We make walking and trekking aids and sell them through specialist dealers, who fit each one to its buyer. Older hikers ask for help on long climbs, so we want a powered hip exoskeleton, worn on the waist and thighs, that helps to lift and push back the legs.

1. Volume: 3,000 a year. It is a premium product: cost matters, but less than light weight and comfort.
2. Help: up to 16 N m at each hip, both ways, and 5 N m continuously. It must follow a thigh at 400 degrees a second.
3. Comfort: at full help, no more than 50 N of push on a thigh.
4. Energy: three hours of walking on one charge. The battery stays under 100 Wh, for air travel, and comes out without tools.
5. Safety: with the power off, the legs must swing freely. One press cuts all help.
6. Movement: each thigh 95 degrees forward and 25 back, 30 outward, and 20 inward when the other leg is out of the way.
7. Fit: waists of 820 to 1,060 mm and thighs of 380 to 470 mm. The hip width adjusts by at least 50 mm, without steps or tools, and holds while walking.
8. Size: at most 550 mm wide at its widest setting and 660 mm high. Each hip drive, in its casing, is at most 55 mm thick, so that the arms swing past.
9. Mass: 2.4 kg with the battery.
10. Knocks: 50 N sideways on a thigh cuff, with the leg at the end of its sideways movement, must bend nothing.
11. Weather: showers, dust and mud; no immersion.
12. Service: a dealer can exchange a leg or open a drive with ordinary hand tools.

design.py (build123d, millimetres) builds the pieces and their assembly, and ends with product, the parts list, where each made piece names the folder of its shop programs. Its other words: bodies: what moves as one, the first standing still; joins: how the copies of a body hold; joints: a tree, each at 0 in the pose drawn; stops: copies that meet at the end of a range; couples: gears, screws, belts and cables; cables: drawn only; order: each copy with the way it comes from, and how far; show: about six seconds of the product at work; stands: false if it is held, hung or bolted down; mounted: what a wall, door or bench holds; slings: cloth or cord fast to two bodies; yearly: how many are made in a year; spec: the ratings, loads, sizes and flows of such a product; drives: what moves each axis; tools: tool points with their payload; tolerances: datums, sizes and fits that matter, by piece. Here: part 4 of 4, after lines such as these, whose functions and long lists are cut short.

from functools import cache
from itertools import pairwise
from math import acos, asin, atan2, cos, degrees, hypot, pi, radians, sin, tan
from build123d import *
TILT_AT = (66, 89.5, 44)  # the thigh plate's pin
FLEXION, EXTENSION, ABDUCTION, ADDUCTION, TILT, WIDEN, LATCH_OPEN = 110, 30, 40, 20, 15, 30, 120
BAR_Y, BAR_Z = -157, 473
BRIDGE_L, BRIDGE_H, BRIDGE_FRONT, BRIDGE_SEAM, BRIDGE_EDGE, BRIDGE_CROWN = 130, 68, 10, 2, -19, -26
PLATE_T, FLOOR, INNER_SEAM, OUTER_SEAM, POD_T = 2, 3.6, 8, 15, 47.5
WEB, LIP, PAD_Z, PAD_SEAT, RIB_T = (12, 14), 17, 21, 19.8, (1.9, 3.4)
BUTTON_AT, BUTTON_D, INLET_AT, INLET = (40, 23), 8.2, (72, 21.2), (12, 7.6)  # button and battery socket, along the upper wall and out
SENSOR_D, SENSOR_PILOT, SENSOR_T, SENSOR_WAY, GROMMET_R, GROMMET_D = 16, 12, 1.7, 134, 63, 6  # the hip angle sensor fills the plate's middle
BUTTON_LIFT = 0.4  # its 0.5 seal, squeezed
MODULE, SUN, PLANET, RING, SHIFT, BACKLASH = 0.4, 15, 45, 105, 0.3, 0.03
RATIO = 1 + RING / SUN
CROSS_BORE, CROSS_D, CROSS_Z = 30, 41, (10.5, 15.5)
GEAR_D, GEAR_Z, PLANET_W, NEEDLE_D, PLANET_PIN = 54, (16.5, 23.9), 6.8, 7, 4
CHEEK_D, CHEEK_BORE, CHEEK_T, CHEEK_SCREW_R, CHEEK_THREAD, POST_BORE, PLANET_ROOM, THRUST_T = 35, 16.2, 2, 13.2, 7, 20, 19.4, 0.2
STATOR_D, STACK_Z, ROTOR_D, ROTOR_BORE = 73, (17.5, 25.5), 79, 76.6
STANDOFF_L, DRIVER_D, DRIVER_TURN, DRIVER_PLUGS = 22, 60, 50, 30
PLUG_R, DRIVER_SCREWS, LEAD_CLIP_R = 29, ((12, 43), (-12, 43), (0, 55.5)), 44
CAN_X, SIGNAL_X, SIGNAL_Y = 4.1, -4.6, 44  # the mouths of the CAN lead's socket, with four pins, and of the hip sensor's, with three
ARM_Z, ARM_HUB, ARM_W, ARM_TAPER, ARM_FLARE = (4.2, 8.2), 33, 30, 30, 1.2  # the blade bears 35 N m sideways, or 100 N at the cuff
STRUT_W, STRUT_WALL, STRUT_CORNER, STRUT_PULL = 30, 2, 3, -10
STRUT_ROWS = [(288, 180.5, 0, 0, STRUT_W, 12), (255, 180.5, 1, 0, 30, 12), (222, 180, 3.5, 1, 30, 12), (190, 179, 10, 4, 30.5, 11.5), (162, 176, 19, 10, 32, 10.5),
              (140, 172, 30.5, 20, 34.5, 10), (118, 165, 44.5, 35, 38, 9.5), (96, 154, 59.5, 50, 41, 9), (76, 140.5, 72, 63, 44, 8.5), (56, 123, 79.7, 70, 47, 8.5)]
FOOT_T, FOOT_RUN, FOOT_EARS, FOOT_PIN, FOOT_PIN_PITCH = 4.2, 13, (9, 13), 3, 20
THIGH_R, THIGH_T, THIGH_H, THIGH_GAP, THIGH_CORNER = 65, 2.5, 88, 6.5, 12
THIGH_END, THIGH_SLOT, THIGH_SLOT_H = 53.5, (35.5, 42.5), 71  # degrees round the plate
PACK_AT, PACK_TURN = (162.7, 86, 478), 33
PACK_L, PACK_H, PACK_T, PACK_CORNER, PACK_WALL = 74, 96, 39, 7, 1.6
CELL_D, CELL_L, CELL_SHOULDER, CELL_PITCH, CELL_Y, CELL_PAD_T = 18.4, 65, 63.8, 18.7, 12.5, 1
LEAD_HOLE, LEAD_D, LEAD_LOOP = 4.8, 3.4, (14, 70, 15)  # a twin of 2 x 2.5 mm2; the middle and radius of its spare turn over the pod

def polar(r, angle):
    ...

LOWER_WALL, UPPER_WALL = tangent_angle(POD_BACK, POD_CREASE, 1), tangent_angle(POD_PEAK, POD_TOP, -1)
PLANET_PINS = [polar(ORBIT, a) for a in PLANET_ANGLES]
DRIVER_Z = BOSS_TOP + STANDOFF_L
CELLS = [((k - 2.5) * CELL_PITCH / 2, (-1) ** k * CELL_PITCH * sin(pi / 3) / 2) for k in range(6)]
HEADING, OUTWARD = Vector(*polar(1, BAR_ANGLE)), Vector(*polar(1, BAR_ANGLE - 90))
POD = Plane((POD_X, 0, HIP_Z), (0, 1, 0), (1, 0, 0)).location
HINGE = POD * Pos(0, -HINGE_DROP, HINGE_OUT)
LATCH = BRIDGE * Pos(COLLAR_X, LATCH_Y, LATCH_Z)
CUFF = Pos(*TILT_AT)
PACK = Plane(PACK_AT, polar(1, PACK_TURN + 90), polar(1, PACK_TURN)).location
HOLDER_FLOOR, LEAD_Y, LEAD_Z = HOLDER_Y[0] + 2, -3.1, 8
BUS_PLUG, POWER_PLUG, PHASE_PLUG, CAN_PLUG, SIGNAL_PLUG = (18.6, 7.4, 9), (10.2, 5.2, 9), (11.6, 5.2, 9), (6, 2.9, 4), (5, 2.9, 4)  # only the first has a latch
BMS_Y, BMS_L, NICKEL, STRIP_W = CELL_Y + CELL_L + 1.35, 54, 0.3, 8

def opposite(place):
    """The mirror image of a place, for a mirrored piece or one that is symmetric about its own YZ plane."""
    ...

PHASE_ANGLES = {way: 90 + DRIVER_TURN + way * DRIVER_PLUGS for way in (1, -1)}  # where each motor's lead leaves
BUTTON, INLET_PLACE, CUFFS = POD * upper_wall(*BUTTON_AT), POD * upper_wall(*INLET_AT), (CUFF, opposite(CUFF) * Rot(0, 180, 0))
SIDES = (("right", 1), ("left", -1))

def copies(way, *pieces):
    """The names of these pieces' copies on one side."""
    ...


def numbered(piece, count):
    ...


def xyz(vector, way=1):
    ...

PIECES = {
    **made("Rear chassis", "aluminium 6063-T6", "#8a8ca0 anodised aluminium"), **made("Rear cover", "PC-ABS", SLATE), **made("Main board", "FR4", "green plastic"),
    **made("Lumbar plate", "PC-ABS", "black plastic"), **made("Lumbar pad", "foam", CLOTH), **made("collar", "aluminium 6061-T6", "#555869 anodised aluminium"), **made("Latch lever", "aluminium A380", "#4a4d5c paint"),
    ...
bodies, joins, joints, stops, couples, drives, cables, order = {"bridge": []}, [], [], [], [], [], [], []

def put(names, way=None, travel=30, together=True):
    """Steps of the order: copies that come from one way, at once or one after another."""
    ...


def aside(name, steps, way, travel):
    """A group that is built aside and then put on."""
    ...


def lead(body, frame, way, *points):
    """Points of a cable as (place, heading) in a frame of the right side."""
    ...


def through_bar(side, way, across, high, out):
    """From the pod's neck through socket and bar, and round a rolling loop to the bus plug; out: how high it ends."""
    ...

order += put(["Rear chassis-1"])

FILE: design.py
for side, way in SIDES:
    on = lambda *pieces: copies(way, *pieces)
    one = lambda piece: copies(way, piece)[0]
    out, inward, other = (way, 0, 0), (-way, 0, 0), "left" if way > 0 else "right"
    frame, arm, rotor, strut, cuff, lever = [f"{side} {name}" for name in ("side", "arm", "rotor", "strut", "cuff", "lever")]
    pod = POD if way > 0 else opposite(POD)

    bodies[frame] = on("Side bar", "Bar glide", "Bar stop", "Bar socket", "Bar spacer", "Bar screw", "Socket sleeve", "Socket screw", "pod chassis", "pod cover", "inner shell", "inner plate", "Cover screw", "Plate screw",
                       "Buffer", "Hip sensor", "Grommet", "Output seal", "Output bearing outer", "Clamp ring", "Ring gear", "Ring dowel", "Gear lid", "Ring screw", "Lid bearing outer", "Stator", "Lead clip",
                       "Standoff", "Driver board", "Power socket", "Power plug", "Phase socket", "Phase plug", "CAN socket", "CAN plug", "Signal socket", "Signal plug", "Driver screw",
                       "belt support", "belt clamp", "Support limiter", "Support screw")
    bodies[arm] = on("Output bearing inner", "Carrier", "Planet pin", "Thrust washer", "Carrier cheek", "Cheek screw", "Carrier bearing outer", "Output arm", "Arm screw", "Hip magnet", "Hinge pin", "Hinge nut")
    bodies[rotor] = on("Sun shaft", "Carrier bearing inner", "Lid bearing inner", "Rotor hub", "Rotor", "Encoder magnet")
    bodies[strut] = on("Tang", "Hinge bush", "strut outer", "strut inner", "Strut plug", "Strut dowel", "Strut sleeve", "Strut clip", "Strut screw", "strut foot", "Foot pin", "Tilt pin", "Friction washer")
    bodies[cuff] = on("Thigh plate", "Thigh pad", "Thigh strap", "Strap tape", "Strap hook", "Strap binding", "Reflective patch")
    bodies[lever] = on("Latch lever", "Latch pin")

    for kind, pairs in {
        "press": [("Latch pin", "Latch lever"), ("Bar glide", "Side bar"), ("Ring dowel", "pod chassis"), ("Planet pin", "Carrier"),
                  ("Carrier bearing inner", "Sun shaft"), ("Lid bearing inner", "Sun shaft"), ("Rotor hub", "Sun shaft"), ("Hinge bush", "Tang"), ("Strut dowel", "Tang"),
                  ("Foot pin", "strut foot"), ("Tilt pin", "strut foot"), ("Buffer", "pod chassis")],
        "glue": [("Collar seal", "collar"), ("Side bar", "Bar socket"), ("strut foot", "strut inner"), ("Stator", "Ring gear"), ("Rotor", "Rotor hub"), ("Encoder magnet", "Rotor hub"), ("Hip magnet", "Output arm"),
                 ("Hip sensor", "inner plate"), ("Output seal", "pod chassis"), ("Lead clip", "pod chassis"), ("Strut plug", "strut inner"), ("Strut plug", "strut outer"),
                 ("Thigh pad", "Thigh plate")],  # pads sit on hook-and-loop tape
        "weld": [("strut outer", "strut inner")],  # by hot gas, along the winding seam; the bead is dressed and the strut flame-treated before the paint
        "solder": [("Power socket", "Driver board"), ("Phase socket", "Driver board"), ("CAN socket", "Driver board"), ("Signal socket", "Driver board")],
        "sew": [("Strap binding", "Thigh strap"), ("Reflective patch", "Thigh strap"), ("Strap tape", "Thigh strap"), ("Thigh strap", "Thigh plate")],  # the last is a sewn loop round the plate's bar
        "linked": [("Strap hook", "Thigh strap")],
        "snap": [("Strap hook", "Thigh plate")],
    }.items():
        joins += [[copy, one(base), kind] for piece, base in pairs for copy in on(piece)]
    joins += [[one("Bus socket"), "Main board-1", "solder"], [one("Hip pad"), "Liner-1", "glue"], [one("Belt slide"), "Belt-1", "sew"]]

    joints += [
        # The lever draws the slit collar shut on the bar, at any width; the draw nut sets the force, and the eccentric lies past centre
        {"name": f"{side} latch", "type": "hinge", "on": "bridge", "moves": lever, "at": xyz(LATCH, way), "axis": [-1, 0, 0], "range": [0, LATCH_OPEN], "holds_by": on("Latch lever", "Latch pad")},
        {"name": f"{side} width", "type": "slide", "on": "bridge", "moves": frame, "at": xyz((BRIDGE_L / 2, BAR_Y, BAR_Z), way), "axis": list(out), "range": [0, WIDEN],
         "after": {f"{side} latch": LATCH_OPEN}, "holds_by": on("collar", "Side bar")},
        {"name": f"{side} hip", "type": "hinge", "on": frame, "moves": arm, "at": xyz(POD * Pos(0, 0, sum(CROSS_Z) / 2), way), "axis": [1, 0, 0], "range": [-EXTENSION, FLEXION]},
        {"name": f"{side} motor", "type": "hinge", "on": frame, "moves": rotor, "at": xyz(POD * Pos(0, 0, GEAR_Z[1] + 2), way), "axis": [1, 0, 0]},
        {"name": f"{side} abduction", "type": "hinge", "on": arm, "moves": strut, "at": xyz(HINGE, way), "axis": [0, -way, 0], "range": [-ADDUCTION, ABDUCTION],
         "after": {f"{other} hip": 90}, "holds_by": "load"},
        {"name": f"{side} plate tilt", "type": "hinge", "on": strut, "moves": cuff, "at": xyz(CUFF, way), "axis": [1, 0, 0], "range": [-TILT, TILT], "holds_by": on("Thigh plate", "Friction washer")[:2]},
    ]
    for k, (planet, bearing, (x, y)) in enumerate(zip(on("Planet"), on("Needle bearing"), PLANET_PINS), 1):
        name = f"{side} planet {k}"
        bodies[name] = [planet, bearing]
        joints.append({"name": name, "type": "hinge", "on": arm, "moves": name, "at": xyz(pod * Pos(x, y, sum(GEAR_Z) / 2)), "axis": [1, 0, 0]})
        couples.append({"follows": name, "drive": f"{side} hip", "ratio": -RING / PLANET, "between": [planet, one("Ring gear")], "planet": True})
    couples.append({"follows": f"{side} motor", "drive": f"{side} hip", "ratio": RATIO, "between": on("Sun shaft") + on("Planet")[:1], "planet": True})
    for joint, end, between in (("latch", 0, ("Latch lever", "collar")), ("latch", LATCH_OPEN, ("Latch lever", "Latch pad")), ("width", 0, ("Bar glide", "Stop screw")), ("width", WIDEN, ("Bar stop", "collar")),
                                *[("abduction", end, ("Tang", "Output arm")) for end in (-ADDUCTION, ABDUCTION)], *[("plate tilt", end, ("Thigh plate", "strut foot")) for end in (-TILT, TILT)]):
        stops.append({"joint": f"{side} {joint}", "at": end, "between": on(*between)})
    drives.append({"joint": f"{side} hip", "by": on("Stator", "Rotor"), "rated": 6, "peak": 16, "speed": 570, "brake": False})

    above, washers = Vector(0, *polar(1, UPPER_WALL)), on("Thrust washer")
    fittings = [*put(["Button seal-1"], above), *put(["Power button-1", "Button plug-1"], above), *put(["Button nut-1"], -above, 16), *put(["Battery socket-1", "Battery plug-1"], -INLET_PLACE.y_axis.direction)] if way > 0 else []
    order += put(on("Collar sleeve"), out) + put(on("Stop screw"), (0, 1, 0))
    # The hip sensor's plug goes through the grommet's hole as the plate goes on, and the split grommet follows. The driver is plugged in while the pod is open, and the cover goes on last.
    # The leads get their plugs' housings once they are through the bar
    order += aside(f"{side} pod", [
        *put(on("pod chassis")), *put(on("Output seal"), out), *put(on("Output bearing outer", "Output bearing inner"), out), *put(on("Clamp ring"), out),
        *aside(f"{side} carrier", [*put(on("Carrier")), *put(on("Planet pin"), out)], out, 30),
        *put(on("Buffer"), inward), *put(on("Output arm"), inward), *put(on("Arm screw"), inward), *put(on("Ring dowel"), out), *put(on("Ring gear"), out),
        *aside(f"{side} sun", [*put(on("Sun shaft")), *put(on("Carrier bearing outer", "Carrier bearing inner"), inward)], out, 30), *put(washers[:3], out),
        *[step for k, parts in enumerate(zip(on("Planet"), on("Needle bearing")), 1) for step in aside(f"{side} planet {k}", [*put([parts[0]]), *put([parts[1]], out)], out, 30)],
        *put(washers[3:], out), *put(on("Carrier cheek"), out), *put(on("Cheek screw"), out), *put(on("Lid bearing outer", "Lid bearing inner"), out),
        *put(on("Gear lid"), out), *put(on("Ring screw"), out), *put(on("Stator"), out), *put(on("Lead clip"), out),
        *aside(f"{side} rotor", [*put(on("Rotor hub")), *put(on("Rotor"), inward)], out, 30), *put(on("Encoder magnet"), out), *put(on("Hip magnet"), inward),
        *put(on("Socket sleeve"), inward), *put(on("Bar socket"), inward), *put(on("Socket screw"), out), *put(on("Side bar"), xyz(-HEADING, way), 35),
        *put(on("Bar spacer"), xyz(OUTWARD, way)), *put(on("Bar screw"), xyz(OUTWARD, way)), *put(on("Standoff"), out), *put(on("inner shell"), inward),
        *aside(f"{side} plate", [*put(on("inner plate")), *put(on("Hip sensor"), out)], inward, 30), *put(on("Plate screw"), inward), *put(on("Grommet"), out),
        *aside(f"{side} driver", [*put(on("Driver board")), *put(on("Power socket", "Power plug"), inward), *put(on("Phase socket", "Phase plug"), inward),
                                  *put(on("CAN socket", "CAN plug"), inward), *put(on("Signal socket", "Signal plug"), inward)], out, 30), *put(on("Driver screw"), out),
        *(aside("right cover", [*put(on("pod cover")), *fittings], out, 45) if fittings else put(on("pod cover"), out, 45)),
        *put(on("Cover screw"), inward),
        *aside(f"{side} collar", [*put(on("collar")), *put(on("Clamp shoe"), inward), *put(on("Collar seal"), inward), *put(on("Latch pad"), (0, -1, 0)), *put(on("Draw bolt"), (0, -1, 0), 35), *put(on("Draw nut"), (0, 1, 0))], inward, 80),
        *put(on("Bar glide"), inward), *put(on("Bar stop"), (0, 1, 0))], out, 80)
    order += put(on("Collar washer"), out, 30) + put(on("Collar screw"), out, 40) + put(on("Latch lever"), (0, -1, 0)) + put(on("Latch pin"), out)

order += aside("rear cover", [
    *put(["Rear cover-1"]),
    *aside("main board", [*put(["Main board-1"]), *put(copies(1, "Bus socket", "Bus plug"), (0, 1, 0)), *put(copies(-1, "Bus socket", "Bus plug"), (0, 1, 0))], (0, 1, 0), 40),
    *put(numbered("Main board screw", 4), (0, 1, 0), 40)], (0, -1, 0), 40)

UP, PACK_OUT = (0, 0, 1), polar(1, PACK_TURN) + (0,)
HOLDER, BUCKLE = ["Battery holder-1", "Holder contacts-1", "Holder magnet-1", "Lead bush-1"], ["Buckle socket-1", "Buckle tongue-1"]
UNHOOK = [Vector(*polar(3.6, THIGH_SLOT[1])), Vector(*polar(12, THIGH_SLOT[1] + 90))]
FOOT_WAY = Vector(*polar(FOOT_RUN, STRUT_ROWS[-1][3] + 90), TILT_AT[2] - STRUT_ROWS[-1][0]).normalized()
order += aside("belt", [
    *put(["Belt-1"]), *put(["Liner-1"], UP, 180), *put(["Belt binding-1"], UP),
    *[step for _, way in SIDES for step in put(copies(way, "Hip pad"), (-way, 0, 0)) + put(copies(way, "Belt slide", "belt support"), (way, 0, 0), together=False)],
    *aside("holder", [*put(HOLDER[:1]), *put(HOLDER[1:3], UP, 80), *put(HOLDER[3:], polar(1, PACK_TURN - 90) + (0,))], PACK_OUT, 30),
    *put(numbered("Holder nut", 4), -Vector(PACK_OUT)), *put(numbered("Holder screw", 4), PACK_OUT),
    *put(BUCKLE, UP, 60), {"put": ["Buckle strap-1"], "in_place": "threaded"}, {"put": ["Waist strap-1"], "in_place": "threaded"}], UP, 180)
for side, way in SIDES:
    on = lambda *pieces: copies(way, *pieces)
    out, inward, pull = (way, 0, 0), (-way, 0, 0), xyz(Vector(*polar(1, STRUT_PULL)), way)
    order += put(on("belt clamp"), inward) + put(on("Support limiter"), inward) + put(on("Support screw"), inward)
    order += aside(f"{side} leg", [
        *put(on("strut inner")), *put(on("Strut plug"), pull), *put(on("strut outer"), pull, 80), *put(on("strut foot"), xyz(FOOT_WAY, way)), *put(on("Foot pin"), xyz(Vector(*polar(1, STRUT_ROWS[-1][3])), way)),
        *aside(f"{side} tang", [*put(on("Tang")), *put(on("Hinge bush")[:1], (0, 1, 0)), *put(on("Hinge bush")[1:], (0, -1, 0)), *put(on("Strut dowel"), out)], inward, 30),
        *put(on("Strut sleeve"), out), *put(on("Strut clip"), out), *put(on("Strut screw"), out),
        *aside(f"{side} cuff", [*put(on("Thigh plate")), *put(on("Thigh pad"), (0, -1, 0)), {"put": on("Strap hook"), "path": [xyz(move, way) for move in UNHOOK]}, {"put": on("Thigh strap"), "in_place": "threaded"},
                                *put(on("Strap tape"), UP, 60), *put(on("Strap binding")[:1], (0, 0, way)), *put(on("Strap binding")[1:], (0, 0, -way)), *put(on("Reflective patch"), (0, -1, 0))], (0, -1, 0), 40),
        *put(on("Friction washer"), (0, 0, -1)), *put(on("Tilt pin"), inward, 40)], (0, 0, -1), 30)
    order += put(on("Hinge nut"), (0, -1, 0)) + put(on("Hinge pin"), (0, 1, 0), 40)

order += [*put(["Lumbar plate-1"], (0, 1, 0)), *put(numbered("Bridge screw", 3), (0, 1, 0)), *put(["Lumbar pad-1"], (0, 1, 0))]
order += aside("battery", [
    *put(["Inner pack shell-1"]), *put(["Cell pad-1"], PACK_OUT),
    *aside("cells", [*put(["Cell-1"]), *put(numbered("Cell", 6)[1:], UP, 70, False), *put(numbered("Cell ring", 6)[::2], (0, 0, -1)), *put(numbered("Cell ring", 6)[1::2], UP),
                     *put(numbered("Cell strip", 5)[::2], (0, 0, -1)), *put(numbered("Cell strip", 5)[1::2], UP), *put(numbered("End tab", 2), UP), *put(["Protection board-1"], UP)], PACK_OUT, 45),
    *put(["Pack contacts-1", "Pack magnet-1"], PACK_OUT), *aside("pack lid", [*put(["Outer pack shell-1"]), *put(["Pull tab-1"], UP), *put(["Cell pad-2"], -Vector(PACK_OUT))], PACK_OUT, 30),
    *put(numbered("Pack screw", 4), PACK_OUT, 40)], UP, 80)

bodies["right side"] += ["Power button-1", "Button plug-1", "Button seal-1", "Button nut-1", "Battery socket-1", "Battery plug-1"]
bodies["battery"] = ["Inner pack shell-1", "Outer pack shell-1", "Pack contacts-1", "Pack magnet-1", "Pull tab-1", "Protection board-1",
                     *numbered("Pack screw", 4), *numbered("Cell", 6), *numbered("Cell ring", 6), *numbered("Cell pad", 2), *numbered("Cell strip", 5), *numbered("End tab", 2)]
joints.append({"name": "battery", "type": "slide", "on": "bridge", "moves": "battery", "at": xyz(PACK), "axis": [0, 0, 1], "range": [0, 70], "comes_out": True})
stops.append({"joint": "battery", "at": 0, "between": ["Inner pack shell-1", "Battery holder-1"]})
joins += [["Lumbar pad-1", "Lumbar plate-1", "glue"],  # on hook-and-loop tape: it peels off the bridge screws
          ["Liner-1", "Belt-1", "glue"], ["Belt binding-1", "Belt-1", "sew"], ["Buckle strap-1", "Belt-1", "sew"], ["Waist strap-1", "Belt-1", "sew"],
          ["Buckle strap-1", "Buckle socket-1", "sew"], ["Waist strap-1", "Buckle tongue-1", "clamp"],  # a sewn loop round the socket's bar, and the ladder lock
          *[[f"Cell ring-{k}", f"Cell-{k}", "glue"] for k in range(1, 7)], ["Cell pad-1", "Inner pack shell-1", "glue"], ["Cell pad-2", "Outer pack shell-1", "glue"],
          ["Holder contacts-1", "Battery holder-1", "glue"], ["Holder magnet-1", "Battery holder-1", "glue"], ["Pack magnet-1", "Inner pack shell-1", "glue"],
          ["Pull tab-1", "Outer pack shell-1", "glue"], ["Protection board-1", "Inner pack shell-1", "glue"],
          ["Outer pack shell-1", "Inner pack shell-1", "glue"], ["Pack contacts-1", "Inner pack shell-1", "glue"],  # a bead of silicone round the tongue, the screws' bosses and the contacts seals the pack
          *[[f"Cell strip-{k}", f"Cell-{k + end}", "weld"] for k in range(1, 6) for end in (0, 1)], ["End tab-1", "Cell-1", "weld"], ["End tab-2", "Cell-6", "weld"],  # spot welds, so no contact needs a spring
          *[[tab, "Protection board-1", "solder"] for tab in numbered("End tab", 2)]]

# Rails
#   BAT 21.6 V (18 to 25.2), 20 A: six 25 A cells, protection board, pack lead, blade contacts, a twin lead of 2 x 2.5 mm2 with its latched plug at the right pod,
#       then two wires of 1.3 mm2 a pole, each to a pin of the right bus plug, and the main board's 20 A fuse.
#   VM  21.6 V, 20 A in all: BAT through the main board's high-side switch; a drive cable takes up to 10 A to each driver. Both hips at 16 N m and full speed give 318 W, or 14.7 A before losses.
#       Above 27 V a chopper on the main board burns what the motors feed back, for the moment that the drivers need to let go.
#   3V3 0.6 A: a step-down converter on the main board (controller, radio, inertial sensor, CAN), and one on each driver (controller, encoder, hip sensor, shunt amplifiers, CAN).
#   12V 0.6 A: a second converter on each driver, for its three gate drivers.
# Each motor: its own driver's bridge, 12 A peak, by its flat phase lead. Each encoder: a chip on that driver, over the rotor's magnet. Each driver: a screened CAN lead to the main board, on a plug of four pins that can't be swapped with the hip sensor's three; both ends keep time by a crystal.
# Each hip sensor: in the inner plate, over the arm's magnet; its lead goes to that driver, which so knows the hip's angle at every switch-on.
# Power and stop button: by the button lead and the right bus plug to the high-side switch's gate; let out, it cuts VM and both drives. There is no brake and no fan:
# the stators' heat goes through the ring gears into the die-cast chassis. The pack is charged off the body, by its blade contacts.
# The covers have no gaskets and only shed rain, so the boards are varnished; the product has no IP rating.
for side, way in SIDES:
    body, power, phase = f"{side} side", PHASE_ANGLES[-way], PHASE_ANGLES[way]
    mouth, under, over, turn = PLUG_R + POWER_PLUG[2], WEB[1] + 0.85, DRIVER_Z - PHASE_PLUG[1] / 2, LEAD_CLIP_R + 3.5
    radial = lambda angle, r, z, outward, rise=0: ((*polar(r, angle), z), (*polar(outward, angle), rise))
    tab, signal_y, signal_z = POD * Rot(0, 0, DRIVER_TURN), SIGNAL_Y + SIGNAL_PLUG[2], DRIVER_Z - SIGNAL_PLUG[1] / 2
    can_lane, lane = -way * CAN_X, -way * SIGNAL_X
    start = [radial(power, mouth, over, 1), ((-40, 54, 28), (-0.8, 0.45, -0.35)) if way > 0 else ((-58, 30, 27), (-0.3, 0.9, -0.3))]
    cables += [
        {"d": 3.5, "finish": "black rubber", "through": lead(body, POD, way, *start) + through_bar(side, way, 1.1, 5, 27)},
        {"d": 1.5, "finish": "red rubber", "through": lead(body, POD, way, radial(phase, STATOR_D / 2 - 1.5, under, 1), radial(phase, turn, under, 1),
                                                           radial(phase, turn + (over - under) / 2, (over + under) / 2, 0, 1), radial(phase, turn, over, -1), radial(phase, mouth, over, -1))},
        {"d": 1.6, "finish": "blue rubber", "through": lead(body, tab, way, ((can_lane, signal_y, signal_z), (0, 1, 0)), ((can_lane, 60, signal_z - 2), (0, 1, -0.4)))
                                                       + lead(body, POD, way, ((-62, 66, 24), (-0.5, 0.8, -0.35))) + through_bar(side, way, -1.9, 4.2, 22.2)},
        {"d": 1.2, "finish": "grey rubber", "through": lead(body, POD, way, radial(SENSOR_WAY, SENSOR_D / 2, PLATE_T + 0.7, 1), radial(SENSOR_WAY, GROMMET_R - 6, PLATE_T + 0.7, 1),
                                                            radial(SENSOR_WAY, GROMMET_R, PLATE_T + 6.7, 0, 1), radial(SENSOR_WAY, GROMMET_R, LIP, 0, 1))
                                                       + lead(body, tab, way, ((lane, 64, 28), (0, 0, 1)), ((lane, 57, signal_z - 1), (0, -1, 0.25)), ((lane, signal_y, signal_z), (0, -1, 0)))}]
# The holder rides on the belt's soft wing, so its lead takes a whole spare turn, 94 long, above the pod
for core, colour in ((1, "red"), (-1, "black")):
    shift, (*middle, radius) = core * LEAD_D / 2, LEAD_LOOP
    ring = [(Vector(*middle, 28 - 2.6 * k + shift) + Vector(*polar(radius, 250 - 72 * k)), (*polar(radius, 160 - 72 * k), -2)) for k in range(6)]
    cables.append({"d": LEAD_D, "finish": f"{colour} rubber", "through": [
        *lead("bridge", PACK, 1, ((-8, LEAD_Y - 0.4, 2 + shift), (-1, 0, 0)), *[((x, LEAD_Y, LEAD_Z + shift), (-1, 0, 0)) for x in (3 - PACK_L / 2, -6 - PACK_L / 2)]),
        *lead("right side", POD, 1, *ring), *lead("right side", INLET_PLACE, 1, ((0.4 - INLET[0] / 2, shift, 8), (1, 0, 0)))]})
    for across in (1.1, -1.1):
        high = -5.7 + 1.1 * core
        cables.append({"d": 2.1, "finish": f"{colour} rubber", "through": [
            *lead("right side", INLET_PLACE, 1, ((-2.5 * core, -across, -11), (0, 0, -1))), *lead("right side", POD, 1, ((-57, 58.5 + 1.5 * core, LIP + 4 - across), (-1, 0.1, 0))),
            *through_bar("right", 1, across, high, 17.4 - 1.5 * core)]})
cables += [
    {"d": 1.6, "finish": "grey rubber", "through": [
        *lead("right side", BUTTON, 1, ((0, 0, BUTTON_LIFT - 14), (0, 0, -1)), ((6, 0, -19), (1, 0, 0))),
        *lead("right side", POD, 1, ((-56, 61, 16.2), (-0.7, 0.7, 0.1))), *through_bar("right", 1, -1.7, 7.6, 24)]},
    *[{"d": 2.2, "finish": f"{colour} rubber", "through": lead("battery", PACK * Rot(0, turn, 0), 1, ((-25.5, BMS_Y, -10), (0, -1, 0)), ((-25.5, 15, -10), (0, -1, 0)),
                                                                ((-17, 7.2, -6), (1, 0, 0.45)), ((-8, 7.2, -2), (1, 0, 0.3)))} for colour, turn in (("red", 0), ("black", 180))],
]
for k, (a, b) in enumerate(pairwise(CELLS)):  # a balance lead from each strip; those from the bottom rise between three cells
    middle = Vector((a[0] + b[0]) / 2, CELL_Y, 0)
    x, z = CELLS[k + 2 if k < 4 else 3]
    gap = (Vector(x, CELL_Y, z) - middle) / 3
    up = lambda point, y: ((point.X, y, point.Z), (0, 1, 0))
    points = [up(middle, CELL_Y + CELL_L + NICKEL), up(middle, BMS_Y)] if k % 2 else [(middle + gap.normalized() * 3, gap), up(middle + gap, CELL_Y + 2.4), up(middle + gap, BMS_Y)]
    cables.append({"d": 0.8, "finish": "white rubber", "through": lead("battery", PACK, 1, *points)})

# The planet pins are pressed into the carrier and slip into cheek and arm; each piece has its three holes reamed in one set-up, to a close position
TOLERANCES = {name: {"features": [{"at": [x, y, z], "size": "H7", "position": 0.02} for x, y in PLANET_PINS]}
              for name, z in (("Carrier", sum(CROSS_Z) / 2), ("Carrier cheek", CHEEK_T / 2), ("Output arm", ARM_Z[1]))}

product = {
    "name": "Powered hip exoskeleton", "yearly": 3000, "pieces": PIECES, "bodies": bodies, "joins": joins, "joints": joints, "stops": stops, "couples": couples,
    "drives": drives, "cables": cables, "order": order, "tolerances": TOLERANCES,
    "slings": [["Belt-1", "right side", "left side"], *[[copies(way, "Belt slide")[0], "bridge", f"{side} side"] for side, way in SIDES]],
    "tools": [{"on": copies(way, "Thigh plate")[0], "at": xyz(CUFF * Pos(0, -THIGH_GAP, 0), way), "payload_kg": 1.5} for _, way in SIDES],
    "stands": False, "mounted": ["Lumbar pad-1"],  # the wearer carries it, by the whole belt
    "spec": {"size": [432, None, 592], "grams": 2400,
             "volts": 21.6, "run_hours": 3, "loads": [{"joint": f"{side} hip", "newton_metres": 16} for side, _ in SIDES]},
    "show": [
        {"move": {"right latch": LATCH_OPEN, "left latch": LATCH_OPEN}, "seconds": 0.4},
        {"move": {"right width": 20, "left width": 20}, "seconds": 0.4},
        {"move": {"right width": 0, "left width": 0}, "seconds": 0.4},
        {"move": {"right latch": 0, "left latch": 0}, "seconds": 0.4},
        {"move": {"right hip": 35, "left hip": -20, "right plate tilt": 5}, "seconds": 0.7},
        {"move": {"right hip": -20, "left hip": 35, "right plate tilt": -5, "left plate tilt": 5}, "seconds": 0.8},
        {"move": {"right hip": 90, "left hip": -10, "right plate tilt": 8, "left plate tilt": 0}, "seconds": 1},
        {"move": {"right hip": -10, "left hip": 90, "right plate tilt": 0, "left plate tilt": 8}, "seconds": 1},
        {"move": {"right hip": 0, "left hip": 0, "left plate tilt": 0, "right abduction": 28, "left abduction": 12}, "seconds": 0.8},
        {"move": {"right abduction": 0, "left abduction": 0}, "seconds": 0.6},
    ],
}
